**Hand-over after the visit to the regional education authority**

The authority equips school robotics teams and is tendering a three-year contract for 600 swerve drive modules a year. Each is a powered wheel that also steers under power. Four carry a robot of up to 70 kg. Teachers and pupils will maintain them.

**Fitting**
- It bolts on top of two 25.4 mm square chassis tubes that meet at a right angle, and hangs inside that corner.
- The tubes have #10 bolt holes along their centre lines every 25.4 mm, starting 12.7 mm from the outer corner.
- Room: 225 × 200 mm in plan, and 275 mm above the floor, with leads up to their plugs.
- Mass: 3.5 kg at most, without controllers.

**Performance**
- 4 inch wheel, at least 4 m/s unloaded.
- 6.6 N m at the wheel continuously, and 15 N m for 2 s when pushing.
- 6 N m about the steering axis, and at least 200 rev/min unloaded.
- Steering must turn endlessly either way. Its angle must be known at switch-on, within 1°.
- A robot may rock onto two wheels: 350 N on one wheel, with 385 N sideways at the floor.

**Supply and surroundings**
- 12 V battery, with one 40 A and one 30 A branch per module. Controllers sit on the chassis.
- Indoor carpeted arenas, with fibres and dust. Matches last a few minutes, with frequent knocks.

**Service and price**
- The tender scores repair: a worn wheel must be changed with hand tools in 15 minutes, with the module still on the robot.
- The price is fixed for the contract. We need to offer at €700 or less per module, motors included.

Processes and suppliers are open.

---

Heights are above the floor; x and y are measured from the steering axis.

**What the floor does to the module**

1. **Load case.** The worst case is 350 N up and 385 N sideways at the tread. At a pivot 142.5 mm up, the side force makes 385 × 0.1425 = 55 N m. This moment sizes the pivot, plates and fork.

2. **The steering axis passes through the tread's middle.** A bevel pinion on the steering axis would save a gear pair, but put the tread 33 mm aside. A 385 N driving force would then twist the steering with 12.7 N m, twice what is asked. So a spur pair carries the drive 33.02 mm sideways, and a bevel pair turns it to the wheel.

**Driving a wheel that turns endlessly**

3. **Both motors stay on the chassis.** A motor on the fork would shorten the drive, but its leads would wind up or need slip rings. The drive motor stands on the steering axis, and its pinion runs down through the hollow pivot. Steering with this motor held rolls the wheel 11/40 × 20/40 = 0.14 turn per turn; the controller corrects that.

4. **Drive motor and ratio.** A 425 g brushless motor gives 0.99 N m at 40 A, 2.6 N m at stall and 5,700 rev/min. A brushed one of this power weighs about 0.8 kg more and breaks the mass limit. Gears of 11:40 and 20:40 give 7.27:1, so 784 rev/min and 4.2 m/s. Torque is 7.2 N m before losses; two meshes take about 5 % and leave 6.8 N m. A 12-tooth pinion would reach 4.5 m/s but leave only 6.3 N m. Tooth shift fits the 11 teeth to the 33.02 mm centres.

5. **Drive gears are steel.** At stall the pinion's teeth carry 2.6 / 0.00712 = 365 N. The pinion is 42CrMo4, its mate 16MnCr5. The pinion's foot runs in a bearing in the fork's web, close to the teeth. On its way down the foot must pass the drive gear: at 12 mm it clears it by 0.4 mm, at 12.7 mm by less than 0.05 mm. The bevel shaft has a bearing on each side of its gear, with estimated stall loads of 2.2 and 1.6 kN against static ratings of 3.1 and 2.4 kN.

**One pivot for 55 N m**

6. **A crossed roller bearing, 35 × 60 × 10 mm.** Its static moment rating is 210 N m. Two ball bearings 20 mm apart would each take 2.7 kN and raise everything above them. The 35 mm bore leaves room for a 7075 hub with a 20 mm hole, through which the 17.5 mm pinion passes. The bearing sits in both mounting plate and housing, so it centres one on the other.

7. **Mounting plate.** Fork and wheel are lowered past the tubes when the module is fitted. The fork's corner reaches 66.7 mm from the axis; the 25.4 mm tube makes that 92.1 mm. The axis stands 95.25 mm from the plate's outer edges, so the fork passes at any steering angle, 3.1 mm clear. The plate is 5 mm 6061; steel would add 0.6 kg and exceed the mass limit.

8. **Fork.** It is a 6061 channel, 88 mm wide. The narrowest strips beside the cheek windows total 31.5 mm by about 6 mm. The side load bends them with 385 × 32 mm, about 65 MPa against a yield of 240 MPa. Milling from solid would need a 1.4 kg block for some 0.3 kg of channel, so the price decides for an extruded profile.

**Steering under the height limit**

9. **Motor folded beside the gearbox.** The steering motor gives 0.18 N m at 20 A. A 12:24 belt, a 25:1 planetary gearbox and a 48:40 gear pair make 41.7:1. At an assumed 80 % efficiency that is 6.0 N m; free speed is 264 rev/min. Without the belt, a third planetary stage of about 10 mm and the 44 mm motor would stand on the gearbox at 229 mm, reaching 283 mm. Folded, the module ends at 254 mm, belt cover included. The cover keeps fingers off belt and pulleys; its rim stands 2.5 mm above the bracket, to clear the screw heads. Two screws into threads in the bracket hold it, so it takes a tool to remove, with the battery unplugged first.

10. **Why 48 teeth.** Drive motor and gearbox need 29.15 + 22.2 = 51.4 mm between centres. A 40:40 pair gives only 50.8 mm; 48:40 gives 55.88 mm.

11. **Angle at switch-on.** Counting motor turns loses the angle when power is off. An absolute encoder is geared 40:40 to the pivot. Mesh backlash is 2 × 0.08 mm at a 25 mm radius, 0.37°. A 3/16 inch pin through mounting plate and gear plate sets the wheel straight for zeroing.

**A wheel that pupils can change**

12. **Tread and core.** TPU grips the carpet and bonds to a polycarbonate core. Six aluminium sleeves take the screws' clamp off the plastic. Three years' volume shares the mould cost.

13. **The axle draws out sideways.** Remove one end screw and washer, pull the hex axle, and the wheel drops with its spacers and shims. The bearings can stay in the fork, but the stack has no end play between them, so refitting it that way is to be tried. If it jams, one bearing needs a sliding seat. For a new core, six screws come out and the bevel gear, hub and sleeves move over.

**Leads**

14. Each motor has three phase leads and a sensor cable; the encoder has one cable. All end in keyed plugs in a holder behind the gearbox. The drive controller allows 105 A for 2 s, then 40 A.

**Making**

- *Mounting, motor and gear plates, retainer, bracket:* laser-cut 6061 with seats machined afterwards. Flat outlines keep the price down.
- *Bearing housing:* milled 6061, its post sockets bored from the bearing's centre.
- *Hub, standoffs, spacers, sleeves, wheel hub:* turned aluminium.
- *Five spur gears and pinions:* one 1.25 module hob cuts all, shifted to suit the centres. Steering and output gears are hard-anodised 7075; the encoder gear is acetal.
- *Fork:* sawn from profile, so its section is constant along y. Both axle seats are bored in one pass.
- *Axle, bevel and encoder shafts:* 1/2 inch hex bar. *Input shaft:* turned 42CrMo4.
- *Wheel:* moulded core, tread moulded over it, with 0.75° draft from the middle plane.
- *Plug holder and belt cover:* printed in PA12 powder; their pockets and posts need no tool.
- *Bought:* motors, gearbox, encoder, bevel pair, pulleys, belt, bearings, collar, keys, bush, shims, plugs and screws.

**Assembly**

1. Press the main bearing into the housing and both into the mounting plate. Fit standoffs, then the retainer, which half covers the standoffs' screws.
2. Lower the hub with its steering gear through the bearing. Add spacer ring and gear plate from below.
3. Press the pinion's bearing and the bevel shaft's lower bearing into the fork. Add bevel shaft, bevel pinion and drive gear; hang the fork on four spacers.
4. Lift in the wheel and push the axle through. Add the shims, which set the bevel backlash, and the spacers; then press in the axle's bearings and fit washers and end screws.
5. Stand the encoder on its shaft in the bush.
6. Lower the motor plate with drive motor, pinion and gearbox, turning fork and wheel until the gears enter.
7. Add bracket and large pulley, lay the belt round it, then bring in the steering motor. The belt cannot climb the pulley flanges later. Tension it and screw its cover on.
8. Fit the plugs, zero the encoder and grease the gears.

**Check against the brief**

The model still lacks one thing asked for below: the covers over the gears and the steering motor's turning can. They hold up its release.

| Target | Verdict |
|---|---|
| Chassis bolt holes | Met: eleven holes every 25.4 mm, 12.7 mm from the two outer edges |
| 225 × 200 × 275 mm | Met: about 203 × 178 × 254 mm with leads |
| 3.5 kg | To be weighed: the pieces add up to about 3.15 kg, before the missing covers |
| 4 m/s | To be measured: 4.2 m/s calculated, unloaded |
| 6.6 N m continuous | To be measured: 0.99 × 40/11 × 40/20 × 0.95 = 6.8 N m, with the losses estimated; the motor's heating at 40 A must be measured too |
| 15 N m for 2 s | Torque about 18 N m; motor heating to be tested |
| Steering 6 N m | To be tested: 6.0 N m calculated, no margin; if short, the 20 A limit must rise, as far as the motor's heat allows |
| Steering 200 rev/min | Met: 11,000 / 41.7 = 264 rev/min, a quarter of it spare for drag |
| Endless steering | Met: no lead or stop crosses the pivot |
| Angle within 1° | Gears take 0.37°; encoder error to be tested |
| 350 N with 385 N sideways | To be tested: pivot and fork have margin, the wheel's ribs little, so their stress must be worked out first |
| Frequent knocks | Open: an assumed 700 N at the floor puts 100 N m on the pivot, rated 210; plate, fork and wheel are still to be calculated |
| 12 V, 40 A and 30 A branches | To be tested: the short peaks of 105 A and 40 A rely on the breakers' delay |
| Fibres and dust | To be tested: main bearing sealed, ball bearings shielded, gears open until they get their covers |
| Wheel change in 15 min | To be timed, with the covers fitted |
| €700 | Not costed; plates, profile, single hob and stock bevels serve it. The offer needs a priced parts list, with suppliers' prices held for three years |

**Weak spots still open**

- The plate is held along two edges only and will flex under side load; calculate its stress at 55 N m and measure the wheel's tilt. Too much of either calls for a thicker plate.
- The pinion's foot is a third bearing on the motor's shaft, so it relies on bored sockets and pilots for alignment; their tolerances must be added up.
- At stall the bevel shaft gives an estimated 0.1 mm; check the bevels' tooth contact there, and stiffen the shank if it runs to the edge.
- Open gears need cleaning and fresh grease. Pupils' fingers can reach them and the steering motor's bare can while they turn, which I don't accept: both must get covers that only a tool removes, with the battery unplugged first. Their mass, their clearance to the tubes and the motor's cooling have to be worked out.

design.py (build123d, millimetres) builds the pieces and their assembly, and ends with product, the parts list, where each made piece names the folder of its shop programs. Its other words: bodies: what moves as one, the first standing still; joins: how the copies of a body hold; joints: a tree, each at 0 in the pose drawn; couples: gears, screws, belts and cables; cables: drawn only; order: each copy with the way it comes from, and how far; show: about six seconds of the product at work; stands: false if it is held, hung or bolted down; mounted: what a wall, door or bench holds; part_of: the larger machine; in_place: wound, tied or threaded where it sits; carries: the load of its use; yearly: how many are made in a year; spec: the ratings, loads, sizes and flows of such a product; drives: what moves each axis; unit: two parts of one bought reducer or screw. Part 1 of 3:

FILE: design.py
"""Coaxial swerve drive module with a 4 inch wheel. The z axis is the steering axis."""
import math

from build123d import *


# ---- Shop standards
PLATE_T, THIN_T = 5, 2.5
EDGE, LEAD_IN = 0.3, 0.5
CLAMP_GAP = 0.3  # a shaft ends this much short of what its screws clamp
HEX, HEX_BORE = 12.7, 12.76  # 1/2 inch hex bar, and the broach that slides on it
HEX_CORNERS = HEX / math.cos(math.radians(30))
HEX_PUSH_FIT = HEX - 0.08  # a plastic hub that grips the bar without play
PITCH = {3: 0.5, 4: 0.7, 5: 0.8}
CLEARANCE = {3: 3.4, 4: 4.5, 5: 5.5}
COUNTERSINK = {3: 6.72, 5: 11.2}  # ISO 10642 heads
UNF10_D, UNF10_PITCH, UNF10_CLEARANCE = 4.83, 0.794, 5.1  # #10-32
UP, DOWN = (Align.CENTER, Align.CENTER, Align.MIN), (Align.CENTER, Align.CENTER, Align.MAX)

# ---- Bearings: bore, outside, width, flange across, flange thick, inner ring across
FR8 = (12.7, 28.575, 7.94, 31.1, 1.57, 17.8)
F698 = (8, 19, 6, 22, 1.5, 11.5)
B6201 = (12, 32, 10, 32, 0, 18.4)  # static rating 3.1 kN, 2.2 kN on it with the wheel stalled
F6001 = (12, 28, 8, 30.25, 2.25, 17.1)  # static rating 2.4 kN, 1.6 kN on it with the wheel stalled
CRB3510 = (35, 60, 10, 60, 0, 45)  # crossed rollers: static moment 210 N m; the tread's grip gives 55, a 700 N knock 100
ROLLER_CIRCLE, ROLLER_D = 47, 4
FLANGE_T, BEARING_PRESS = FR8[4], 0.02
FR8_SEAT, F698_SEAT, B6201_SEAT, F6001_SEAT, MAIN_SEAT = [size[1] - BEARING_PRESS for size in (FR8, F698, B6201, F6001, CRB3510)]

# ---- Gears: spurs at the centres of 20 diametral pitch, and a stock pair of straight bevels
INCH_MODULE = 25.4 / 20
PRESSURE_ANGLE, BACKLASH = 20, 0.08  # backlash is for each gear of a pair
MODULE = 1.25  # a metric hob, shifted out to the inch centres
PINION_TEETH, DRIVE_TEETH, STEER_TEETH, OUTPUT_TEETH = 11, 40, 40, 48
PINION_SHIFT, DRIVE_SHIFT, STEER_SHIFT, OUTPUT_SHIFT = 0.6, 0.42, 0.34, 0.4
DRIVE_TIP_CUT = 0.25  # off the tip diameters of the drive pair, whose large shift would take up the clearance at the roots
BEVEL_MODULE, BEVEL_TEETH, BEVEL_FACE, BEVEL_BACKLASH = 1.25, (20, 40), 7.5, (0.06, 0.1)
BEVEL_ADDENDUM, BEVEL_FLANK, BEVEL_DEDENDUM = 1, 0.95, 1.2  # in modules
BEVEL_X = INCH_MODULE * 26
GEARBOX_X = INCH_MODULE * (STEER_TEETH + OUTPUT_TEETH) / 2
ENCODER_X = -INCH_MODULE * STEER_TEETH

# ---- Heights above the floor
WHEEL_D = 101.6
AXLE_Z = WHEEL_D / 2
FORK_TOP = 111
FORK_GAP, GEAR_PLATE_T = 17, 6
GEAR_PLATE_Z = FORK_TOP + FORK_GAP
GEAR_PLATE_TOP = GEAR_PLATE_Z + GEAR_PLATE_T
MOUNT_Z = 139.5
MOUNT_TOP = MOUNT_Z + PLATE_T
FLANGE_TOP, DECK_GAP = MOUNT_TOP + PLATE_T, 28
DECK_Z = FLANGE_TOP + DECK_GAP  # underside of the motor plate
DECK_TOP = DECK_Z + PLATE_T
GEARBOX_H = 46.5
BRACKET_Z = DECK_TOP + GEARBOX_H
BRACKET_TOP = BRACKET_Z + THIN_T


def circle_of(count, diameter, start=0):
    """Points evenly spaced on a circle."""
    angles = [math.radians(start + 360 * k / count) for k in range(count)]
    return [(diameter / 2 * math.cos(a), diameter / 2 * math.sin(a)) for a in angles]


def shifted(points, dx, dy=0):
    return [(x + dx, y + dy) for x, y in points]


# ---- Mounting plate, bearing housing and retainer
MOUNT_SIDE, MOUNT_CORNER, MOUNT_R = 165.1, -95.25, 2.5
CHASSIS_PITCH, CHASSIS_EDGE, CHASSIS_ROW = 25.4, 12.7, 6  # #10 bolts into 1 inch chassis tube
CHASSIS_LINE = MOUNT_CORNER + CHASSIS_EDGE
CHASSIS_HOLES = [(CHASSIS_LINE, CHASSIS_LINE + k * CHASSIS_PITCH) for k in range(CHASSIS_ROW - 1, 0, -1)]
CHASSIS_HOLES += [(CHASSIS_LINE + k * CHASSIS_PITCH, CHASSIS_LINE) for k in range(CHASSIS_ROW)]
STANDOFFS, POST_D, STANDOFF_THREAD = circle_of(4, 76.2, 45), 8, 13
POST_SOCKET, POST_PLAY = 1.5, 0.03  # standoffs and fork spacers stand in bored sockets at both ends, and so dowel their plates
STANDOFF_L, FORK_SPACER_L = DECK_GAP + 2 * POST_SOCKET, FORK_GAP + 2 * POST_SOCKET
ZERO_PIN, ZERO_PIN_D = (12, 42.5), 4.8  # a 3/16 inch pin through mounting plate and gear plate sets the wheel straight
BUSH_BORE, BUSH_D, BUSH_L, BUSH_FLANGE_D, BUSH_FLANGE, BUSH_PRESS = 6, 10, 4, 14, 2, 0.03  # ISO 2795
BUSH_POCKET_D = 16
HOUSING_SIDE, HOUSING_R, BOSS_D, HOUSING_H = 66, 6, 58, 10.3
LIP_D, MAIN_SEAT_DEPTH = 52, 3  # the main bearing passes through the mounting plate and centres the housing on it
MAIN_TOP = MOUNT_TOP + MAIN_SEAT_DEPTH
MAIN_Z = MAIN_TOP - CRB3510[2]
RETAINER_D, RETAINER_T, RETAINER_SCREWS = 76, 4, circle_of(8, 67, 22.5)
RETAINER_NIP = 0.25  # it bears on the outer ring, this much short of the plate, whose thickness is as rolled
RETAINER_BORE, RETAINER_RECESS = CRB3510[1] + 0.1, MOUNT_Z - MAIN_Z - RETAINER_NIP

# ---- Motor plate
DECK_WAIST, DECK_NOSE, DECK_TAIL = 76.2, 54, 51  # widths at the drive motor, the encoder and the gearbox
DECK_STATIONS = (-76.2, -38.1, 44.5, 81.3)
DECK_NOSE_R, DECK_R, DECK_INSIDE_R = 13, 8, 3.5
DRIVE_PILOT, DRIVE_SCREWS, DRIVE_SCREW_L = 19.05, circle_of(4, 50.8), 11.1  # CIM motor face
GEARBOX_PILOT, GEARBOX_SCREW_CIRCLE = 25, 35
GEARBOX_SCREWS = circle_of(4, GEARBOX_SCREW_CIRCLE, 45)
PILOT_PLAY = 0.04
ENCODER_EARS = circle_of(2, 48.6, 135)
TIE_HOLE, TIE_W, TIE_T = (0, 33.4), 2.5, 1  # a cable tie holds the encoder's lead under the back edge

# ---- Steering gearbox, bracket and belt stage
GEARBOX_SIDE, GEARBOX_R, STAGE_RATIO = 44.45, 2, 5  # two planetary stages
GEARBOX_LEDGE, GEARBOX_SEAM, GEARBOX_CAP = 16, 29.7, 35.5
GEARBOX_CORNERS = circle_of(4, 50.8, 45)
BELT_CENTRES = 47.65  # for a 150 mm belt
BRACKET_R, MOTOR_HOLE_D = 1.5, 16.5  # the hole passes the small pulley
STEER_PILOT, STEER_SHAFT = 13, 3.175
HOLES_550, HOLES_775 = circle_of(4, 25, 45), circle_of(4, 29)  # 550 and 775 motor faces
STEER_SCREWS, BRACKET_SCREWS = HOLES_550[::2], GEARBOX_CORNERS[::2]
BELT_TAKE_UP = MOTOR_HOLE_D - STEER_PILOT  # the motor slides so far in two slots, to tension the belt
COVER_T, COVER_RIM, COVER_H, COVER_POST_D, COVER_SCREW_L = 2, 2.5, 21, 8, 25  # the belt cover's rim clears the bracket's screws, and lets no finger under it
BELT_PITCH, BELT_LINE, BELT_W, BELT_T = 3, 0.38, 9, 1.2
GROOVE_D, GROOVE_DEPTH, TOOTH_TIP_R = 1.9, 1.15, 0.25
PULLEY_Z, PULLEY_FACE, PULLEY_FLANGE_T, PULLEY_FLARE, PULLEY_FOOT = 235, 12.4, 0.8, 0.4, 1.4
PULLEY_PRESS = 0.025  # on the motor's shaft it holds 3 N m, three times the stall torque
LARGE_PULLEY = dict(teeth=24, bore=6, boss=17.5, flange=25, top=14.7)
SMALL_PULLEY = dict(teeth=12, bore=STEER_SHAFT - PULLEY_PRESS, boss=7.8, flange=14.5, top=14.2)
INPUT_Z, INPUT_FLAT, INPUT_SCREW_Z, INPUT_PRESS = 219, 0.6, 222.7, 0.03
INPUT_SUNK = 1.5  # its end lies so far down in the pulley

# ---- Steering gears and encoder
STEER_GEAR_Z, STEER_GEAR_FACE, STEER_GEAR_HUB_D = 156, 11, 41  # hard-anodised aluminium at 264 rpm; flanks bear 265 MPa rated, 380 at peak
OUTPUT_SHAFT_L, OUTPUT_FACE, OUTPUT_HUB_D, OUTPUT_HUB_H, OUTPUT_DISH_D, OUTPUT_WEB = 26, 9.5, 19, 13, 50, 3
OUTPUT_GEAR_Z = DECK_TOP - OUTPUT_SHAFT_L - CLAMP_GAP
OUTPUT_HOLE_D, OUTPUT_HOLES = 9, circle_of(4, GEARBOX_SCREW_CIRCLE)  # to reach the gearbox screws
ENCODER_GEAR_Z, ENCODER_GEAR_FACE = 157.8, 5
ENCODER_SHAFT_TOP, ENCODER_SHAFT_HOLE, ENCODER_SHAFT_HOLE_L = 187.4, 4.2, 10
CLIP_D, CLIP_T = 10, 1.2
ENCODER_Z, ENCODER_LID, ENCODER_W, ENCODER_REACH = 163.3, 3.3, 28, 32
ENCODER_SWITCH_D, ENCODER_SWITCH_AT = 1.4, (8.5, 0.9)  # y, z on its lid
SPACER_BORE = 15
END_WASHER_T = 1.5

# ---- Pivot hub and gear plate
HUB_FLANGE_D, HUB_FLANGE_T, HUB_RECESS_D, HUB_RECESS = 41, 2.4, 31, 2.5
HUB_BORE, HUB_PILOT, HUB_PLAY, STEER_GEAR_BORE = 20, 1.5, 0.02, 35.07
HUB_SCREWS, HUB_THREAD, HUB_WIDE_BORE = circle_of(6, 28, 30), 10.5, 26
HUB_Z = GEAR_PLATE_TOP - HUB_PILOT + CLAMP_GAP
HUB_NECK = STEER_GEAR_Z + STEER_GEAR_FACE - HUB_Z
HUB_KEY, HUB_KEY_Z = (4, 8, 2.5), 160.5  # DIN 6885 key: size, length, depth in the shaft
GEAR_PLATE_STATIONS, GEAR_PLATE_NOSE, GEAR_PLATE_PEAK, GEAR_PLATE_R = (-26, -21, 53), 32, 49, 6

# ---- Fork
FORK_W, FORK_L, FORK_X, FORK_WEB, FORK_R = 88, 76.2, 10.8, 5, 4
CHEEK_T, CHEEK_ROOT, CHEEK_FILLET = 6, 11.4, 1
KNEE_Z, TOE_Z, TOE_W, TOE_R = 81.7, 31.8, 41, 6.5
WINDOW = [(6.35, 101, 6.35), (28.7, 101, 6.35), (28.7, 82.5, 12), (21.2, 61.2, 5.5), (6.35, 73, 6.35)]  # y, z, radius
FORK_POSTS = [(FORK_X + dx, y) for dx, y in ((-25.4, -31.75), (25.4, -31.75), (25.4, 31.75), (-25.4, 31.75))]
FORK_SPACER_THREAD, FORK_SPACER_BORE = 10, 5.3
FORK_HOLE, FORK_HOLE_D = (FORK_X, FORK_POSTS[2][1]), 7
NEAR_FACE, FAR_FACE = FORK_X - FORK_W / 2, FORK_X + FORK_W / 2

# ---- Drive pinion and bevel shaft
MOTOR_SHAFT, MOTOR_SHAFT_L = 8, 35  # CIM shaft with a 2 mm key
SMALL_KEY, MOTOR_KEY_Z = (2, 14, 1.2), 169.5  # DIN 6885 key: size, length, depth in the shaft
PINION_FOOT_Z, PINION_TEETH_Z, PINION_FACE, PINION_TOP = 104.6, 113.8, 12.3, 176.5
PINION_SHANK = F6001[0] - 0.03  # its foot slides in its bearing; 0.1 mm out of line costs the motor's shaft 35 N and 50 MPa
PINION_NECK_D, PINION_SLIT_L = 10, 15
PINION_BORE_L = PINION_TOP - (DECK_TOP - MOTOR_SHAFT_L)  # its flat floor stops on the shaft's end
COLLAR_D, COLLAR_W, COLLAR_SCREW_AT = 24, 9, (-8, 2.5)  # it stands on the shoulder of the pinion's neck
DRIVE_GEAR_Z, DRIVE_GEAR_FACE = 114, 9.5
DRIVE_GEAR_HUB_D, DRIVE_GEAR_DISH_D, DRIVE_GEAR_WEB = 18, 40, 3.5
DRIVE_GEAR_LAND_D = 16.8  # the hub's end faces meet the bearings' inner rings only
WEB_BEARING_Z = 102.5  # its seat ends on a ledge in the far cheek's root
HEX_FROM, HEX_TO = WEB_BEARING_Z + B6201[2], GEAR_PLATE_Z - F6001[4]  # between the bevel shaft's two bearings
BEVEL_HUB_D, BEVEL_HUB_TOP, BEVEL_SHANK, BEVEL_SHANK_TOP = 22, 86, 11, 96  # with the wheel stalled the shank bears 185 MPa and gives 0.1 mm
BEVEL_HEX, BEVEL_HEX_PLAY, BEVEL_THREAD = 9.525, 0.025, 10.5  # 3/8 inch hex bore; its flats bear 38 MPa at stall
END_PLAY = 0.15  # the bevel's thrust lifts its shaft against the upper bearing

# ---- Wheel; along its axis, from the middle of the tread
TREAD_W, BLOCKS, NOTCH_W, NOTCH_DEPTH, NOTCH_ANGLE = 25.4, 22, 5.8, 4.6, -2
RIM_D, RIM_T, RIM_CROWN, WEB_T, RIB_T = 83, 3, 0.4, 3, 2.3
CORE_FILLET, DRAFT = 0.8, 0.75  # for the mould
CORE_NEAR = -18.3
CORE_FAR = 7
CORE_BORE, CORE_TUBE_D, CORE_BOSS_D, CORE_HOLE_D = 28.575, 33.4, 10.6, 7  # 1-1/8 inch bore, six sleeves on 1-7/8 inch
SLEEVE_D, SLEEVE_EDGE = CORE_HOLE_D - 0.05, 0.1  # the sleeves take the screws' and the axle's clamp off the plastic
WHEEL_SCREWS, WHEEL_SCREW_L = circle_of(6, 47.6, 30), 34.9
WHEEL_HUB_D, WHEEL_HUB_T = 57.2, 4
WHEEL_PILOT_D, WHEEL_HUB_PILOT = 28.5, 7
CROWN_FLANGE_D, CROWN_FLANGE_T, CROWN_PILOT, CROWN_FLOOR, CROWN_THREAD = 55, 10.3, 3.5, 4, 7
AXLE_SPACER_D, AXLE_THREAD = 17.8, 13
AXLE_FROM, AXLE_TO = NEAR_FACE - FLANGE_T, FAR_FACE + FLANGE_T
SHIM_D, SHIM_T = 21, 0.5  # DIN 988; a thicker one on one side and a thinner on the other set the bevels' backlash
NEAR_SPACER = (AXLE_FROM + FR8[2], CORE_NEAR - WHEEL_HUB_T - SHIM_T)
FAR_SPACER = (CORE_FAR + CROWN_FLOOR + SHIM_T, AXLE_TO - FR8[2])

# ---- Motors
DRIVE_MOTOR_D, DRIVE_MOTOR_H = 58.3, 58
STEER_MOTOR_D, STEER_MOTOR_H, STEER_MOTOR_CAP, STEER_MOTOR_CONE, STEER_MOTOR_END_D = 35, 44, 7, 8.5, 21.5
ROTOR_HUB_R, ROTOR_VENT, ROTOR_SCREW_PROUD = 7, (6.6, 4.8), 2  # the vents are wide and deep
LEAD_STUB, LEAD_DROP, LEAD_ROW = 30, 4.5, (-4.8, -1.6, 1.6, 4.8)  # three phases, then the sensor cable
THIN_LEAD, THICK_LEAD = 3, 4

# ---- Plugs and their holder, behind the gearbox; y from the gearbox's axis, z from its foot
# Three Powerpole housings in a row, and the tapping screws through the retaining holes between them
DRIVE_PLUG = dict(length=47.9, pole=15.9, pin_at=14, pin_hole=3.2, screw=(2.9, 22), pilot=2.3, slot=(55.5, 12))
STEER_PLUG = dict(length=24.6, pole=7.9, pin_at=10, pin_hole=2.4, screw=(2.2, 16), pilot=1.7, slot=(43, 40))
SENSOR_PLUG = (16, 14, 6)  # length, width, height: a snap-in plug of six poles
PLUG_RIM, PLUG_RIM_T, PLUG_PLAY, PLUG_BARB = 1.2, 3, 0.5, 1
SENSOR_SLOTS = [(58.5, 28.5), (65, 40), (41, 28.5)]  # drive, encoder, steering
HOLDER_T, HOLDER_REACH, HOLDER_FOOT, HOLDER_FOOT_T, HOLDER_Z = 9, 83, 19, 6, (0.3, 48.2)
HOLDER_SCREWS = [(-14, 6.5), (-14, 39.5)]  # x, z
DRIVE_PLUG_SCREWS, STEER_PLUG_SCREWS = [[Pos(HOLDER_T / 2, plug["slot"][0] + side * plug["pole"] / 2, z) * Rot(turn, 0, 0) for side in (-1, 1)]
                                        for plug, z, turn in zip((DRIVE_PLUG, STEER_PLUG), HOLDER_Z, (180, 0))]


# ======== Shapes that several pieces share

def steps(*rows, ends=(EDGE, EDGE), bore=False):
    """Contour (radius, z) of a turned outside or bore from rows (diameter, from, to), with a chamfer at each end."""
    points = [p for d, z0, z1 in rows for p in ((d / 2, z0), (d / 2, z1))]
    way = 1 if bore else -1
    (r0, z0), (r1, z1) = points[0], points[-1]
    first = [(r0 + way * ends[0], z0), (r0, z0 + ends[0])] if ends[0] else [(r0, z0)]
    last = [(r1, z1 - ends[1]), (r1 + way * ends[1], z1)] if ends[1] else [(r1, z1)]
    return first + points[1:-1] + last


def turned(outside, inside=None):
    """The solid between two contours that both run toward +z."""
    inside = inside or [(0, outside[0][1]), (0, outside[-1][1])]
    with BuildPart() as part:
        with BuildSketch(Plane.XZ):
            with BuildLine():
                Polyline(*outside, *reversed(inside), close=True)
            make_face()
        revolve(axis=Axis.Z)
    return part.part


def rounded(corners):
    """A polygon from corners (x, y, radius)."""
    with BuildSketch() as sketch:
        with BuildLine():
            Polyline(*[c[:2] for c in corners], close=True)
        make_face()
        for x, y, radius in corners:
            if radius:
                fillet(sketch.vertices().sort_by_distance((x, y, 0))[0], radius)
    return sketch.sketch


def hexagon(across_flats):
    with BuildSketch() as sketch:
        RegularPolygon(across_flats / 2, 6, major_radius=False)
    return sketch.sketch


def tap_drill_depth(size, thread):
    return thread + 2 * PITCH.get(size, UNF10_PITCH)


def blind_hole(d, depth, core=None, core_depth=None):
    """A blind hole down from z = 0 that ends in the drill's point; a tapped one is drilled on at its core size."""
    core, core_depth = core or d, core_depth or depth
    point = [(0.01, -core_depth - 0.3 * core), (core / 2, -core_depth)]
    step = [(core / 2, -depth), (d / 2, -depth)] if core < d else []
    return turned(point + step + [(d / 2, 0)])


def tapped_hole(size, thread):
    return blind_hole(size, thread, size - PITCH.get(size, UNF10_PITCH), tap_drill_depth(size, thread))


def sunk_hole(size, depth):
    """A countersunk clearance hole down from z = 0."""
    r, head = CLEARANCE[size] / 2, COUNTERSINK[size] / 2
    return turned([(r, -depth), (r, r - head), (head, 0)])


def polar(radius, angle):
    return radius * math.cos(angle), radius * math.sin(angle)


def tooth_half_angle(radius, teeth, module, shift, backlash):
    """Half the angle that an involute tooth fills at that radius."""
    alpha, pitch = math.radians(PRESSURE_ANGLE), module * teeth / 2
    there = math.acos(min(pitch * math.cos(alpha) / radius, 1))
    thickness = module * (math.pi / 2 + 2 * shift * math.tan(alpha)) - backlash
    return thickness / (2 * pitch) + math.tan(alpha) - alpha - math.tan(there) + there


def tip_d(teeth, shift):
    return MODULE * (teeth + 2 + 2 * shift)


def spur_gap(teeth, shift):
    """One involute tooth gap, about +x."""
    tip = tip_d(teeth, shift) / 2
    root, base = tip - 2.25 * MODULE, MODULE * teeth / 2 * math.cos(math.radians(PRESSURE_ANGLE))
    start, end = max(root, base), tip + 0.02
    angles = [(r, math.pi / teeth - tooth_half_angle(r, teeth, MODULE, shift, BACKLASH)) for r in (start, (start + end) / 2, end)]
    left, right = [[polar(r, side * a) for r, a in angles] for side in (1, -1)]
    feet = [polar(root, side * angles[0][1]) for side in (1, -1)] if root < base else []
    with BuildSketch() as sketch:
        with BuildLine():
            ThreePointArc(*left)
            ThreePointArc(*right)
            Polyline(left[0], *feet, right[0])
            Polyline(left[2], (tip + 1, 0), right[2])
        make_face()
    return sketch.sketch


def spur_gear(outside, inside, teeth, shift):
    """A turned blank with its teeth cut, one of them on +x."""
    heights = [z for _, z in outside]
    with BuildPart() as gear:
        add(turned(outside, inside))
        with BuildSketch(Plane.XY.offset(min(heights))):
            with PolarLocations(0, teeth, start_angle=180 / teeth):
                add(spur_gap(teeth, shift))
        extrude(amount=max(heights) - min(heights), mode=Mode.SUBTRACT)
    return gear.part


def keyseat(key, shaft_d, z):
    """The round-ended pocket for a key, on the +x side of a shaft."""
    size, length, depth = key
    with BuildPart() as pocket:
        with BuildSketch(Plane.YZ.offset(shaft_d / 2 - depth)):
            with Locations((0, z)):
                SlotOverall(length, size, rotation=90)
        extrude(amount=size)
    return pocket.part


def keyway_reach(key, shaft_d):
    return shaft_d / 2 - key[2] + key[0] + 0.2


CONE_DISTANCE = BEVEL_MODULE * math.hypot(*BEVEL_TEETH) / 2
TOE_SCALE = 1 - BEVEL_FACE / CONE_DISTANCE


def cone_angle(which):
    """Pitch cone of the bevel pinion (0) or the bevel gear (1). Both have their apex at the origin and lie below it."""
    return math.atan2(BEVEL_TEETH[which], BEVEL_TEETH[1 - which])


def cone_point(which, height, scale=1):
    """(radius, z) of a point so many modules above the pitch cone, at the heel or scaled toward the apex."""
    angle, up = cone_angle(which), height * BEVEL_MODULE
    return (scale * (CONE_DISTANCE * math.sin(angle) + up * math.cos(angle)),
            scale * (up * math.sin(angle) - CONE_DISTANCE * math.cos(angle)))


def bevel_flank(which):
    """One flank of a tooth gap at the heel as (across, height), from its foot to above the tip, by Tredgold's rule."""
    teeth = BEVEL_TEETH[which] / math.cos(cone_angle(which))
    pitch = BEVEL_MODULE * teeth / 2
    radii = [pitch + BEVEL_MODULE * h for h in (-BEVEL_FLANK, 0, BEVEL_ADDENDUM + 0.2)]
    angles = [math.pi / teeth - tooth_half_angle(r, teeth, BEVEL_MODULE, 0, BEVEL_BACKLASH[which]) for r in radii]
    return [(r * math.sin(a), r * math.cos(a) - pitch) for r, a in zip(radii, angles)]


def bevel_plane(which, scale=1):
    """The plane square to the pitch cone in which the gap on +x is drawn."""
    (r, z), angle = cone_point(which, 0, scale), cone_angle(which)
    return Plane((r, 0, z), x_dir=(0, 1, 0), z_dir=(math.sin(angle), 0, -math.cos(angle)))


def bevel_gap(which):
    """One tooth gap, which tapers to the apex."""
    with BuildPart() as gap:
        for scale in (TOE_SCALE - 0.04, 1.07):
            flank = [(scale * x, scale * y) for x, y in bevel_flank(which)]
            other = [(-x, y) for x, y in flank]
            with BuildSketch(bevel_plane(which, scale)):
                with BuildLine():
                    ThreePointArc(*flank)
                    ThreePointArc(*other)
                    ThreePointArc(flank[0], (0, -scale * BEVEL_DEDENDUM * BEVEL_MODULE), other[0])
                    Line(flank[2], other[2])
                make_face()
        loft(ruled=True)
    return gap.part


# ======== Fixed frame

def mounting_plate_outline():
    with BuildSketch() as sketch:
        with Locations((MOUNT_CORNER, MOUNT_CORNER)):
            RectangleRounded(MOUNT_SIDE, MOUNT_SIDE, MOUNT_R, align=Align.MIN)
    return sketch.sketch


def seat(d, depth):
    """A through bore with a lead-in at its top, standing on z = 0."""
    return turned(steps((d, 0, depth), ends=(0, EDGE), bore=True))


def post_socket(plate):
    """The socket for a post, down from z = 0, and its screw's hole on through the plate."""
    return turned(steps((CLEARANCE[5], -plate, -POST_SOCKET), (POST_D, -POST_SOCKET, 0), ends=(0, EDGE), bore=True))


def make_mounting_plate():
    with BuildPart() as plate:
        extrude(mounting_plate_outline(), PLATE_T)
        add(seat(MAIN_SEAT, PLATE_T), mode=Mode.SUBTRACT)
        with Locations(*CHASSIS_HOLES):
            Hole(UNF10_CLEARANCE / 2)
        with Locations(*RETAINER_SCREWS):
            Hole(3 / 2)
        with Locations(ZERO_PIN):
            Hole(ZERO_PIN_D / 2)
        with Locations((ENCODER_X, 0, PLATE_T)):
            CounterBoreHole(BUSH_D / 2, BUSH_POCKET_D / 2, PLATE_T - BUSH_L + BUSH_FLANGE)
        with Locations(*STANDOFFS):
            add(sunk_hole(5, PLATE_T), rotation=(180, 0, 0), mode=Mode.SUBTRACT)
    return plate.part


def housing_outline():
    with BuildSketch() as sketch:
        RectangleRounded(HOUSING_SIDE, HOUSING_SIDE, HOUSING_R)
    return sketch.sketch


def make_bearing_housing():
    with BuildPart() as housing:
        extrude(housing_outline(), PLATE_T)
        add(turned(steps((BOSS_D, PLATE_T, HOUSING_H), ends=(0, EDGE))))
        add(turned(steps((MAIN_SEAT, 0, MAIN_SEAT_DEPTH), (LIP_D, MAIN_SEAT_DEPTH, HOUSING_H), ends=(EDGE, 0), bore=True)), mode=Mode.SUBTRACT)
        with Locations(*[(x, y, PLATE_T) for x, y in STANDOFFS]):
            add(post_socket(PLATE_T), mode=Mode.SUBTRACT)
    return housing.part


def make_bearing_retainer():
    with BuildPart() as retainer:
        Cylinder(RETAINER_D / 2, RETAINER_T, align=UP)
        add(turned(steps((RETAINER_BORE, 0, RETAINER_RECESS), (LIP_D, RETAINER_RECESS, RETAINER_T), ends=(EDGE, 0), bore=True)), mode=Mode.SUBTRACT)
        with Locations(*[(x, y, RETAINER_T) for x, y in RETAINER_SCREWS]):
            add(sunk_hole(3, RETAINER_T), mode=Mode.SUBTRACT)
    return retainer.part


STANDOFF_OUTSIDE = steps((POST_D - POST_PLAY, 0, STANDOFF_L))


def make_standoff():
    """Drilled through and tapped from both ends."""
    middle = STANDOFF_L - STANDOFF_THREAD
    bore = steps((5, 0, STANDOFF_THREAD), (5 - PITCH[5], STANDOFF_THREAD, middle), (5, middle, STANDOFF_L), ends=(0, 0))
    return turned(STANDOFF_OUTSIDE, bore)


def motor_plate_outline():
    nose, waist_from, waist_to, tail = DECK_STATIONS
    half = [(nose, DECK_NOSE / 2, DECK_NOSE_R), (waist_from, DECK_NOSE / 2, DECK_INSIDE_R), (waist_from, DECK_WAIST / 2, DECK_R - 0.5),
            (waist_to, DECK_WAIST / 2, DECK_R), (waist_to, DECK_TAIL / 2, DECK_INSIDE_R), (tail, DECK_TAIL / 2, DECK_R)]
    return rounded([(x, -y, r) for x, y, r in half] + half[::-1])


DECK_SEATS = [((ENCODER_X, 0), FR8_SEAT), ((0, 0), DRIVE_PILOT), ((GEARBOX_X, 0), GEARBOX_PILOT)]


def make_motor_plate():
    with BuildPart() as plate:
        extrude(motor_plate_outline(), PLATE_T)
        for place, d in DECK_SEATS:
            with Locations(place):
                add(seat(d, PLATE_T), mode=Mode.SUBTRACT)
        with Locations(*STANDOFFS):
            add(post_socket(PLATE_T), rotation=(180, 0, 0), mode=Mode.SUBTRACT)
        with Locations(*DRIVE_SCREWS):
            Hole(UNF10_CLEARANCE / 2)
        with Locations(*shifted(GEARBOX_SCREWS, GEARBOX_X)):
            Hole(CLEARANCE[4] / 2)
        with Locations(TIE_HOLE):
            Hole(CLEARANCE[3] / 2)
        with Locations(*[(x, y, PLATE_T) for x, y in shifted(ENCODER_EARS, ENCODER_X)]):
            add(sunk_hole(3, PLATE_T), mode=Mode.SUBTRACT)
    return plate.part


def bracket_outline():
    with BuildSketch() as sketch:
        with Locations((0, -BELT_CENTRES / 2)):
            RectangleRounded(GEARBOX_SIDE, GEARBOX_SIDE + BELT_CENTRES, BRACKET_R)
    return sketch.sketch


def at_motor(points):
    return shifted(points, 0, -BELT_CENTRES)


def motor_slot():
    with BuildSketch() as sketch:
        SlotCenterToCenter(BELT_TAKE_UP, CLEARANCE[3], rotation=90)
    return sketch.sketch


COVER_POSTS = at_motor(GEARBOX_CORNERS[::2])  # the belt cover's screws go through its posts into M3 threads in the bracket
BRACKET_HOLES = {3: COVER_POSTS, CLEARANCE[3]: HOLES_550 + at_motor(HOLES_550[1::2]),
                 CLEARANCE[4]: HOLES_775 + GEARBOX_CORNERS + at_motor(HOLES_775 + GEARBOX_CORNERS[1::2]), MOTOR_HOLE_D: at_motor([(0, 0)])}


def make_steering_bracket():
    with BuildPart() as bracket:
        with BuildSketch():
            add(bracket_outline())
            with Locations(*at_motor(STEER_SCREWS)):
                add(motor_slot(), mode=Mode.SUBTRACT)
        extrude(amount=THIN_T)
        for d, places in BRACKET_HOLES.items():
            with Locations(*places):
                Hole(d / 2)
        add(seat(F698_SEAT, THIN_T), mode=Mode.SUBTRACT)
    return bracket.part


def make_belt_cover():
    """A box, open below, over belt and pulleys; its two posts stand on z = 0."""
    with BuildPart() as cover:
        with BuildSketch(Plane.XY.offset(COVER_RIM)):
            add(bracket_outline())
        extrude(amount=COVER_H - COVER_RIM)
        with BuildSketch(Plane.XY.offset(COVER_RIM)):
            with Locations((0, -BELT_CENTRES / 2)):
                Rectangle(GEARBOX_SIDE - 2 * COVER_T, GEARBOX_SIDE + BELT_CENTRES - 2 * COVER_T)
        extrude(amount=COVER_H - COVER_RIM - COVER_T, mode=Mode.SUBTRACT)
        with Locations(*COVER_POSTS):
            Cylinder(COVER_POST_D / 2, COVER_H, align=UP)
        with Locations(*COVER_POSTS):
            Hole(CLEARANCE[3] / 2)
    return cover.part


def make_plug_holder():
    wall, (low, high) = GEARBOX_SIDE / 2, HOLDER_Z
    corners = [(-HOLDER_FOOT, wall, 0), (HOLDER_T, wall, 0), (HOLDER_T, HOLDER_REACH, 1), (0, HOLDER_REACH, 1),
               (0, wall + HOLDER_FOOT_T, 1.5), (-HOLDER_FOOT, wall + HOLDER_FOOT_T, 1)]
    with BuildPart() as holder:
        with BuildSketch(Plane.XY.offset(low)):
            add(rounded(corners))
        extrude(amount=high - low)
        with BuildSketch(Plane.YZ):
            for plug in (DRIVE_PLUG, STEER_PLUG):
                with Locations(plug["slot"]):
                    Rectangle(3 * plug["pole"] + PLUG_PLAY, plug["pole"] + PLUG_PLAY)
            with Locations(*SENSOR_SLOTS):
                Rectangle(SENSOR_PLUG[1] + PLUG_PLAY, SENSOR_PLUG[2] + PLUG_PLAY)
        extrude(amount=HOLDER_T, mode=Mode.SUBTRACT)
        with BuildSketch(Plane.XZ.offset(-wall)):
            with Locations(*HOLDER_SCREWS):
                Circle(CLEARANCE[4] / 2)
        extrude(amount=-HOLDER_FOOT_T, mode=Mode.SUBTRACT)
        for plug, places in ((DRIVE_PLUG, DRIVE_PLUG_SCREWS), (STEER_PLUG, STEER_PLUG_SCREWS)):
            with Locations(*places):
                Cylinder(plug["pilot"] / 2, plug["screw"][1] + 1, align=DOWN, mode=Mode.SUBTRACT)
    return holder.part


# ======== Steering drive

INPUT_SHOULDER, INPUT_L = [PULLEY_Z + z - INPUT_Z for z in (-PULLEY_FOOT, LARGE_PULLEY["top"] - INPUT_SUNK)]
INPUT_OUTSIDE = steps((F698[0] - 0.01, 0, INPUT_SHOULDER), (LARGE_PULLEY["bore"] + INPUT_PRESS, INPUT_SHOULDER, INPUT_L), ends=(LEAD_IN, LEAD_IN))
INPUT_FLAT_L = 7


def make_input_shaft():
    with BuildPart() as shaft:
        add(turned(INPUT_OUTSIDE))
        with Locations((F698[0] / 2 - INPUT_FLAT, 0, 0)):
            Box(F698[0], F698[0], INPUT_FLAT_L, align=(Align.MIN, Align.CENTER, Align.MIN), mode=Mode.SUBTRACT)
    return shaft.part


def hex_pilot(z0, z1, across_flats=HEX_BORE):
    """The hole that the hex broach opens, with a lead-in at each end."""
    return steps((across_flats, z0, z1), ends=(1, 1), bore=True)


def dished_blank(tip, face, dish, web, hub, hub_top, hub_foot=0, hub_edge=EDGE):
    """Outside of a gear blank that is dished from above, round a hub."""
    foot = [(hub / 2 - hub_edge, hub_foot), (hub / 2, hub_foot + hub_edge), (hub / 2, 0)] if hub_foot else []
    rim = steps((tip, 0, face))
    return foot + rim + [(dish / 2, face), (dish / 2, web), (hub / 2, web), (hub / 2, hub_top - hub_edge), (hub / 2 - hub_edge, hub_top)]


OUTPUT_GEAR_OUTSIDE = dished_blank(tip_d(OUTPUT_TEETH, OUTPUT_SHIFT), OUTPUT_FACE, OUTPUT_DISH_D, OUTPUT_WEB, OUTPUT_HUB_D, OUTPUT_HUB_H)


def make_output_gear():
    with BuildPart() as gear:
        add(spur_gear(OUTPUT_GEAR_OUTSIDE, hex_pilot(0, OUTPUT_HUB_H), OUTPUT_TEETH, OUTPUT_SHIFT))
        extrude(hexagon(HEX_BORE), OUTPUT_HUB_H, mode=Mode.SUBTRACT)
        with Locations(*OUTPUT_HOLES):
            Hole(OUTPUT_HOLE_D / 2)
    return gear.part


def sleeve(d, bore, length, edge=EDGE):
    """Outside and inside of a plain spacer."""
    return steps((d, 0, length), ends=(edge, edge)), steps((bore, 0, length), ends=(edge, edge), bore=True)


OUTPUT_SPACER_Z = OUTPUT_GEAR_Z + OUTPUT_HUB_H
OUTPUT_SPACER = sleeve(OUTPUT_HUB_D, SPACER_BORE, DECK_Z - OUTPUT_SPACER_Z)


def make_output_spacer():
    return turned(*OUTPUT_SPACER)


ENCODER_GEAR_OUTSIDE = steps((tip_d(STEER_TEETH, STEER_SHIFT), 0, ENCODER_GEAR_FACE))


def make_encoder_gear():
    with BuildPart() as gear:
        add(spur_gear(ENCODER_GEAR_OUTSIDE, hex_pilot(0, ENCODER_GEAR_FACE, HEX_PUSH_FIT), STEER_TEETH, STEER_SHIFT))
        extrude(hexagon(HEX_PUSH_FIT), ENCODER_GEAR_FACE, mode=Mode.SUBTRACT)
    return gear.part


def from_hex_bar(outside):
    with BuildPart() as shaft:
        with BuildSketch(Plane.XY.offset(outside[0][1])):
            add(hexagon(HEX))
        extrude(amount=outside[-1][1] - outside[0][1])
        add(turned(outside), mode=Mode.INTERSECT)
    return shaft.part


OVER_HEX = HEX_CORNERS + 0.2
ENCODER_SHAFT_Z = MOUNT_Z + BUSH_L  # its shoulder stands on the bush
ENCODER_SHAFT_L, ENCODER_JOURNAL_L = ENCODER_SHAFT_TOP - ENCODER_SHAFT_Z, BUSH_L - 0.2
ENCODER_SHAFT_OUTSIDE = steps((BUSH_BORE - 0.05, -ENCODER_JOURNAL_L, 0), (OVER_HEX, 0, ENCODER_SHAFT_L), ends=(LEAD_IN, LEAD_IN))
CLIP_GROOVE = (ENCODER_GEAR_Z - CLIP_T - ENCODER_SHAFT_Z, CLIP_T + 0.05)  # from, width


def make_encoder_shaft():
    with BuildPart() as shaft:
        add(from_hex_bar(ENCODER_SHAFT_OUTSIDE))
        with BuildSketch(Plane.XY.offset(CLIP_GROOVE[0])):
            Circle(OVER_HEX / 2)
            Circle(CLIP_D / 2, mode=Mode.SUBTRACT)
        extrude(amount=CLIP_GROOVE[1], mode=Mode.SUBTRACT)
        with Locations((0, 0, ENCODER_SHAFT_L)):
            add(blind_hole(ENCODER_SHAFT_HOLE, ENCODER_SHAFT_HOLE_L), mode=Mode.SUBTRACT)
    return shaft.part


# ======== Pivot and fork

HUB_L = HUB_NECK + HUB_FLANGE_T
HUB_OUTSIDE = steps((CRB3510[0] - HUB_PLAY, 0, HUB_NECK), (HUB_FLANGE_D, HUB_NECK, HUB_L))
HUB_INSIDE = (steps((HUB_BORE, 0, MAIN_TOP - HUB_Z), (HUB_WIDE_BORE, MAIN_TOP - HUB_Z, HUB_L - HUB_RECESS), ends=(EDGE, 0), bore=True)
              + [(HUB_RECESS_D / 2, HUB_L)])


def make_pivot_hub():
    with BuildPart() as hub:
        add(turned(HUB_OUTSIDE, HUB_INSIDE))
        add(keyseat(HUB_KEY, CRB3510[0], HUB_KEY_Z - HUB_Z), mode=Mode.SUBTRACT)
        with Locations(*HUB_SCREWS):
            add(tapped_hole(4, HUB_THREAD), rotation=(180, 0, 0), mode=Mode.SUBTRACT)
    return hub.part


STEER_GEAR_FOOT = MAIN_TOP - STEER_GEAR_Z
STEER_GEAR_OUTSIDE = steps((STEER_GEAR_HUB_D, STEER_GEAR_FOOT, 0), ends=(EDGE, 0)) + steps((tip_d(STEER_TEETH, STEER_SHIFT), 0, STEER_GEAR_FACE))
STEER_GEAR_INSIDE = steps((STEER_GEAR_BORE, STEER_GEAR_FOOT, STEER_GEAR_FACE), ends=(EDGE, LEAD_IN), bore=True)


def make_steering_gear():
    with BuildPart() as gear:
        add(spur_gear(STEER_GEAR_OUTSIDE, STEER_GEAR_INSIDE, STEER_TEETH, STEER_SHIFT))
        Box(keyway_reach(HUB_KEY, CRB3510[0]), HUB_KEY[0], 2 * STEER_GEAR_FACE, align=(Align.MIN, Align.CENTER, Align.CENTER), mode=Mode.SUBTRACT)
    return gear.part


PIVOT_SPACER = sleeve(STEER_GEAR_HUB_D, CRB3510[0] + 0.1, MAIN_Z - GEAR_PLATE_TOP)


def make_pivot_spacer():
    return turned(*PIVOT_SPACER)


def gear_plate_outline():
    """Its back edge rises to a peak round the zeroing hole."""
    half = zip(GEAR_PLATE_STATIONS, (GEAR_PLATE_NOSE / 2, FORK_L / 2, FORK_L / 2))
    half = [(x, y, GEAR_PLATE_R) for x, y in half]
    return rounded([(x, -y, r) for x, y, r in half] + [half[2], (ZERO_PIN[0], GEAR_PLATE_PEAK, 2 * GEAR_PLATE_R), half[1], half[0]])


def make_gear_plate():
    with BuildPart() as plate:
        extrude(gear_plate_outline(), GEAR_PLATE_T)
        floor = GEAR_PLATE_T - HUB_PILOT
        add(turned(steps((HUB_BORE, 0, floor), (CRB3510[0], floor, GEAR_PLATE_T), ends=(0, EDGE), bore=True)), mode=Mode.SUBTRACT)
        with Locations((BEVEL_X, 0, GEAR_PLATE_T)):
            add(seat(F6001_SEAT, GEAR_PLATE_T), rotation=(180, 0, 0), mode=Mode.SUBTRACT)
        with Locations(*HUB_SCREWS):
            Hole(CLEARANCE[4] / 2)
        with Locations(*FORK_POSTS):
            add(post_socket(GEAR_PLATE_T), rotation=(180, 0, 0), mode=Mode.SUBTRACT)
        with Locations(*[(x, y, GEAR_PLATE_T) for x, y in FORK_POSTS]):
            add(sunk_hole(5, floor), mode=Mode.SUBTRACT)
        with Locations(ZERO_PIN):
            Hole(ZERO_PIN_D / 2)
    return plate.part


FORK_SPACER_OUTSIDE = steps((POST_D - POST_PLAY, 0, FORK_SPACER_L))


def make_fork_spacer():
    """Tapped at the top, so that its screw holds it to the gear plate and stands out as a stud."""
    plain = FORK_SPACER_L - FORK_SPACER_THREAD
    return turned(FORK_SPACER_OUTSIDE, steps((FORK_SPACER_BORE, 0, plain), (5, plain, FORK_SPACER_L), ends=(0, 0)))


def fork_section():
    """The extruded channel, as (x, z); the fork is drawn at its height above the floor."""
    half = [(FORK_W / 2 - CHEEK_ROOT, FORK_TOP - FORK_WEB, CHEEK_FILLET), (FORK_W / 2 - CHEEK_T, KNEE_Z, 40),
            (FORK_W / 2 - CHEEK_T, TOE_Z, 0), (FORK_W / 2, TOE_Z, 0), (FORK_W / 2, FORK_TOP, FORK_R)]
    return rounded([(FORK_X + x, z, r) for x, z, r in half] + [(FORK_X - x, z, r) for x, z, r in half[::-1]])


def cheek_outline():
    """A cheek from the side, as (y, z)."""
    half = [(TOE_W / 2, TOE_Z, TOE_R), (FORK_L / 2, KNEE_Z, 12), (FORK_L / 2, FORK_TOP, 0)]
    return rounded(half + [(-y, z, r) for y, z, r in half[::-1]])


def cheek_window(side):
    return rounded([(side * y, z, r) for y, z, r in WINDOW[::-side]])


FORK_SEATS = [((0, 0), F6001_SEAT, FORK_WEB + 1.5), ((BEVEL_X, 0), B6201_SEAT, FORK_TOP - WEB_BEARING_Z)]  # place, diameter, depth


def make_fork():
    with BuildPart() as fork:
        with BuildSketch(Plane.XZ):
            add(fork_section())
        extrude(amount=FORK_L, both=True)
        with BuildSketch(Plane.YZ):
            add(cheek_outline())
            for side in (-1, 1):
                add(cheek_window(side), mode=Mode.SUBTRACT)
        extrude(amount=FORK_W, both=True, mode=Mode.INTERSECT)
        with Locations((NEAR_FACE, 0, AXLE_Z)):
            add(turned(steps((FR8_SEAT, 0, FORK_W), bore=True)), rotation=(0, 90, 0), mode=Mode.SUBTRACT)
        for (x, y), d, depth in FORK_SEATS:
            with Locations((x, y, FORK_TOP - depth)):
                add(seat(d, depth), mode=Mode.SUBTRACT)
        with Locations(*[(x, y, FORK_TOP) for x, y in FORK_POSTS]):
            add(post_socket(FORK_WEB), mode=Mode.SUBTRACT)
        with Locations((*FORK_HOLE, FORK_TOP)):
            Cylinder(FORK_HOLE_D / 2, FORK_WEB, align=DOWN, mode=Mode.SUBTRACT)
    return fork.part


# ======== Wheel drive

PINION_FOOT, PINION_L = PINION_FOOT_Z - PINION_TEETH_Z, PINION_TOP - PINION_TEETH_Z  # from the lower end of its teeth
PINION_OUTSIDE = (steps((PINION_SHANK, PINION_FOOT, 0), ends=(1, 0)) + steps((tip_d(PINION_TEETH, PINION_SHIFT) - DRIVE_TIP_CUT, 0, PINION_FACE), ends=(LEAD_IN, EDGE))
                  + steps((PINION_SHANK, PINION_FACE, PINION_L - COLLAR_W), (PINION_NECK_D, PINION_L - COLLAR_W, PINION_L), ends=(0, 0.2)))


def make_drive_pinion():
    with BuildPart() as pinion:
        add(spur_gear(PINION_OUTSIDE, None, PINION_TEETH, PINION_SHIFT))
        with Locations((0, 0, PINION_L)):
            Cylinder(MOTOR_SHAFT / 2, PINION_BORE_L, align=DOWN, mode=Mode.SUBTRACT)
            Box(2 * PINION_SHANK, SMALL_KEY[0], PINION_SLIT_L, align=DOWN, mode=Mode.SUBTRACT)  # key slot and clamp slit in one
    return pinion.part


DRIVE_GEAR_ENDS = (HEX_FROM - DRIVE_GEAR_Z, HEX_TO - DRIVE_GEAR_Z - END_PLAY)
DRIVE_GEAR_OUTSIDE = dished_blank(tip_d(DRIVE_TEETH, DRIVE_SHIFT) - DRIVE_TIP_CUT, DRIVE_GEAR_FACE, DRIVE_GEAR_DISH_D, DRIVE_GEAR_WEB, DRIVE_GEAR_HUB_D, *DRIVE_GEAR_ENDS[::-1],
                                  hub_edge=(DRIVE_GEAR_HUB_D - DRIVE_GEAR_LAND_D) / 2)


def make_drive_gear():
    with BuildPart() as gear:
        add(spur_gear(DRIVE_GEAR_OUTSIDE, hex_pilot(*DRIVE_GEAR_ENDS), DRIVE_TEETH, DRIVE_SHIFT))
        extrude(hexagon(HEX_BORE), 2 * DRIVE_GEAR_FACE, both=True, mode=Mode.SUBTRACT)
    return gear.part


BEVEL_NOSE_Z = AXLE_Z - cone_point(0, -BEVEL_DEDENDUM - 0.2, TOE_SCALE)[1]  # the pinion's front face
BEVEL_SHAFT_Z, BEVEL_JOURNAL = BEVEL_NOSE_Z + CLAMP_GAP, B6201[0] - 0.015
BEVEL_SHAFT_OUTSIDE = [(r, z - BEVEL_SHAFT_Z) for r, z in steps(
    (BEVEL_SHANK, BEVEL_SHAFT_Z, BEVEL_SHANK_TOP), (BEVEL_JOURNAL, WEB_BEARING_Z - 1, HEX_FROM + END_PLAY),
    (OVER_HEX, HEX_FROM + END_PLAY, HEX_TO), (BEVEL_JOURNAL, HEX_TO, HEX_TO + F6001[2]), ends=(1, LEAD_IN))]
BEVEL_HEX_L = BEVEL_HUB_TOP - BEVEL_SHAFT_Z


def make_bevel_shaft():
    with BuildPart() as shaft:
        add(from_hex_bar(BEVEL_SHAFT_OUTSIDE))
        with BuildSketch():
            Circle(OVER_HEX / 2)
            add(hexagon(BEVEL_HEX - BEVEL_HEX_PLAY), mode=Mode.SUBTRACT)
        extrude(amount=BEVEL_HEX_L, mode=Mode.SUBTRACT)
        add(tapped_hole(4, BEVEL_THREAD), rotation=(180, 0, 0), mode=Mode.SUBTRACT)
    return shaft.part


# ======== Wheel

SLOPE = math.tan(math.radians(DRAFT))
RIM_OUTSIDE = [(RIM_D / 2, -TREAD_W / 2), (RIM_D / 2 + RIM_CROWN, 0), (RIM_D / 2, TREAD_W / 2)]


def drafted(radius, near, far, way=1):
    """Contour of a wall that has that radius at the mould's parting, and leans away from it on both sides."""
    return [(radius - way * SLOPE * -near, near), (radius, 0), (radius - way * SLOPE * far, far)]


def make_wheel_core():
    with BuildPart() as core:
        add(turned(RIM_OUTSIDE, drafted(RIM_D / 2 - RIM_T, -TREAD_W / 2, TREAD_W / 2, -1)))
        Cylinder(RIM_D / 2 - 1, WEB_T)
        add(turned(drafted(CORE_TUBE_D / 2, CORE_NEAR, CORE_FAR)))
        with Locations(*WHEEL_SCREWS):
            add(turned(drafted(CORE_BOSS_D / 2, CORE_NEAR, CORE_FAR)))
        for reach in (LEAD_IN - TREAD_W / 2, CORE_FAR - LEAD_IN):
            with BuildSketch():
                with PolarLocations(CORE_TUBE_D / 2 - 1, len(WHEEL_SCREWS), start_angle=30):
                    Rectangle(RIM_D / 2 - CORE_TUBE_D / 2, RIB_T, align=(Align.MIN, Align.CENTER))
            extrude(amount=reach, taper=DRAFT)
        web = core.faces().filter_by(Plane.XY).filter_by_position(Axis.Z, -WEB_T, WEB_T)
        rib_ends = core.faces().filter_by(GeomType.PLANE).edges().filter_by(lambda edge: edge.bounding_box().size.Z > WEB_T)
        fillet(web.edges() + rib_ends, CORE_FILLET)
        add(turned(drafted(CORE_BORE / 2, CORE_NEAR, CORE_FAR, -1)), mode=Mode.SUBTRACT)
        with Locations(*WHEEL_SCREWS):
            add(turned(drafted(CORE_HOLE_D / 2, CORE_NEAR, CORE_FAR, -1)), mode=Mode.SUBTRACT)
    return core.part


def make_tread():
    pitch = 360 / BLOCKS
    with BuildPart() as tread:
        add(turned(drafted(WHEEL_D / 2, -TREAD_W / 2, TREAD_W / 2), RIM_OUTSIDE))
        for side, start in ((-1, 0), (1, pitch / 2)):
            with BuildSketch(Plane.XY.offset(side * (TREAD_W / 2 + 1))):
                with PolarLocations(WHEEL_D / 2, BLOCKS, start_angle=start - 90 - NOTCH_ANGLE):
                    Rectangle(2 * NOTCH_DEPTH, NOTCH_W)
            extrude(amount=-side * (TREAD_W / 2 + 1 - EDGE), taper=DRAFT, mode=Mode.SUBTRACT)
    return tread.part


WHEEL_SLEEVE = sleeve(SLEEVE_D, UNF10_CLEARANCE, CORE_FAR - CORE_NEAR, SLEEVE_EDGE)


def make_wheel_sleeve():
    return turned(*WHEEL_SLEEVE)


WHEEL_HUB_OUTSIDE = steps((WHEEL_HUB_D, -WHEEL_HUB_T, 0)) + steps((WHEEL_PILOT_D, 0, WHEEL_HUB_PILOT), ends=(0, LEAD_IN))


def make_wheel_hub():
    with BuildPart() as hub:
        add(turned(WHEEL_HUB_OUTSIDE, hex_pilot(-WHEEL_HUB_T, WHEEL_HUB_PILOT)))
        extrude(hexagon(HEX_BORE), WHEEL_HUB_PILOT, both=True, mode=Mode.SUBTRACT)
        with Locations(*WHEEL_SCREWS):
            Hole(UNF10_CLEARANCE / 2)
    return hub.part


AXLE_L = AXLE_TO - AXLE_FROM - 2 * CLAMP_GAP
AXLE_OUTSIDE = steps((OVER_HEX, 0, AXLE_L), ends=(1.3, 1.3))


def make_axle():
    with BuildPart() as axle:
        add(from_hex_bar(AXLE_OUTSIDE))
        with Locations(Rot(180, 0, 0), Pos(0, 0, AXLE_L)):
            add(tapped_hole(5, AXLE_THREAD), mode=Mode.SUBTRACT)
    return axle.part


SHORT_SPACER = sleeve(AXLE_SPACER_D, SPACER_BORE, NEAR_SPACER[1] - NEAR_SPACER[0])
LONG_SPACER = sleeve(AXLE_SPACER_D, SPACER_BORE, FAR_SPACER[1] - FAR_SPACER[0])


def make_short_axle_spacer():
    return turned(*SHORT_SPACER)


def make_long_axle_spacer():
    return turned(*LONG_SPACER)

# ======== Bought: bevel gears and timing pulleys

PINION_BACK, PINION_NOSE = AXLE_Z - BEVEL_HUB_TOP, AXLE_Z - BEVEL_NOSE_Z
BEVEL_PINION_OUTSIDE = steps((BEVEL_HUB_D, PINION_BACK, cone_point(0, -BEVEL_DEDENDUM - 0.1)[1]), ends=(LEAD_IN, 0)) + [
    cone_point(0, BEVEL_ADDENDUM), cone_point(0, BEVEL_ADDENDUM, TOE_SCALE), cone_point(0, -BEVEL_DEDENDUM - 0.2, TOE_SCALE)]
BEVEL_PINION_INSIDE = steps((BEVEL_HEX, PINION_BACK, PINION_NOSE), bore=True)


def make_bevel_pinion():
    with BuildPart() as pinion:
        add(turned(BEVEL_PINION_OUTSIDE, BEVEL_PINION_INSIDE))
        with PolarLocations(0, BEVEL_TEETH[0], start_angle=180 / BEVEL_TEETH[0]):
            add(bevel_gap(0), mode=Mode.SUBTRACT)
        extrude(hexagon(BEVEL_HEX), PINION_BACK, mode=Mode.SUBTRACT)
    return pinion.part


CROWN_BACK = CORE_FAR - BEVEL_X  # the face that lies on the wheel
CROWN_HEEL, CROWN_TOE, CROWN_DISH = cone_point(1, BEVEL_ADDENDUM), cone_point(1, BEVEL_ADDENDUM, TOE_SCALE), cone_point(1, -2, TOE_SCALE)
BEVEL_GEAR_OUTSIDE = (steps((WHEEL_PILOT_D, CROWN_BACK - CROWN_PILOT, CROWN_BACK), ends=(LEAD_IN, 0)) + steps((CROWN_FLANGE_D, CROWN_BACK, CROWN_BACK + CROWN_FLANGE_T))
                      + [(CROWN_HEEL[0], CROWN_BACK + CROWN_FLANGE_T), CROWN_HEEL, CROWN_TOE])
BEVEL_GEAR_INSIDE = hex_pilot(CROWN_BACK - CROWN_PILOT, CROWN_BACK + CROWN_FLOOR) + [(CROWN_DISH[0], CROWN_BACK + CROWN_FLOOR), CROWN_DISH]


def make_bevel_gear():
    with BuildPart() as gear:
        add(turned(BEVEL_GEAR_OUTSIDE, BEVEL_GEAR_INSIDE))
        with PolarLocations(0, BEVEL_TEETH[1]):
            add(bevel_gap(1), mode=Mode.SUBTRACT)
        extrude(hexagon(HEX_BORE), CROWN_BACK - CROWN_PILOT, mode=Mode.SUBTRACT)
        with Locations(*[(x, y, CROWN_BACK) for x, y in WHEEL_SCREWS]):
            add(tapped_hole(UNF10_D, CROWN_THREAD), rotation=(180, 0, 0), mode=Mode.SUBTRACT)
    return gear.part


def pulley_d(teeth):
    return teeth * BELT_PITCH / math.pi - 2 * BELT_LINE


def make_pulley(teeth, bore, boss, flange, top):
    """Its toothed face stands on z = 0, between two flared flanges."""
    r, over = pulley_d(teeth) / 2, PULLEY_FACE + PULLEY_FLANGE_T
    with BuildPart() as pulley:
        with BuildSketch() as section:
            Circle(r)
            with PolarLocations(r - GROOVE_DEPTH + GROOVE_D / 2, teeth, start_angle=180 / teeth):
                Circle(GROOVE_D / 2, mode=Mode.SUBTRACT)
            fillet(section.vertices().filter_by(lambda corner: abs(corner.center().length - r) < 0.01), TOOTH_TIP_R)
        extrude(amount=PULLEY_FACE)
        add(turned([(boss / 2, -PULLEY_FOOT), (boss / 2, -PULLEY_FLANGE_T), (r, -PULLEY_FLANGE_T), (flange / 2, -PULLEY_FLANGE_T - PULLEY_FLARE),
                    (flange / 2, -PULLEY_FLARE), (r + EDGE, 0)]))
        add(turned([(r + EDGE, PULLEY_FACE), (flange / 2, PULLEY_FACE + PULLEY_FLARE), (flange / 2, over + PULLEY_FLARE), (r, over), (boss / 2, over),
                    (boss / 2, top - EDGE), (boss / 2 - EDGE, top)]))
        add(turned(steps((bore, -PULLEY_FOOT, top), bore=True)), mode=Mode.SUBTRACT)
    return pulley.part


# ======== Bought: fasteners and bearings

def ring(d, bore, z0, z1):
    return turned([(d / 2, z0), (d / 2, z1)], [(bore / 2, z0), (bore / 2, z1)] if bore else None)


def socket_screw(d, shank, head, key, key_depth):
    """A screw from the contour of its shank's top and its head."""
    with BuildPart() as screw:
        add(turned([(0.38 * d, -shank), (d / 2, 0.12 * d - shank), *head]))
        with BuildSketch(Plane.XY.offset(head[-1][1])):
            add(hexagon(key))
        extrude(amount=-key_depth, mode=Mode.SUBTRACT)
    return screw.part


def make_button_screw(d, length):
    high, key = 0.55 * d, {3: 2, 4: 2.5}.get(d, 3)
    with BuildPart() as screw:
        with BuildSketch(Plane.XZ):
            with BuildLine():
                Polyline((0.38 * d, high), (0, high), (0, -length), (0.38 * d, -length), (d / 2, 0.12 * d - length), (d / 2, 0), (0.95 * d, 0), (0.95 * d, 0.15 * high))
                RadiusArc((0.95 * d, 0.15 * high), (0.38 * d, high), -1.1 * d)
            make_face()
        revolve(axis=Axis.Z)
        with BuildSketch(Plane.XY.offset(high)):
            add(hexagon(key))
        extrude(amount=-0.6 * high, mode=Mode.SUBTRACT)
    return screw.part


def make_sunk_screw(d, length):
    head = COUNTERSINK[d] / 2
    return socket_screw(d, length, [(d / 2, d / 2 - head), (head, 0)], {3: 2, 5: 3}[d], 0.4 * d)


def make_cap_screw(d, length):
    return socket_screw(d, length, [(d / 2, 0), (0.916 * d, 0), (0.916 * d, d)], 2.5, 0.55 * d)


def make_set_screw(d, length):
    return socket_screw(d, length, [(d / 2, 0)], d / 2, 0.4 * length)


def make_wheel_screw():
    """#10-32 slotted hex washer head."""
    with BuildPart() as screw:
        add(turned(steps((UNF10_D, -WHEEL_SCREW_L, 0), (10.3, 0, 0.8), ends=(LEAD_IN, 0.2))))
        extrude(hexagon(7.9), 3.8)
        with Locations((0, 0, 3.8)):
            Box(10, 1.2, 1.6, align=DOWN, mode=Mode.SUBTRACT)
    return screw.part
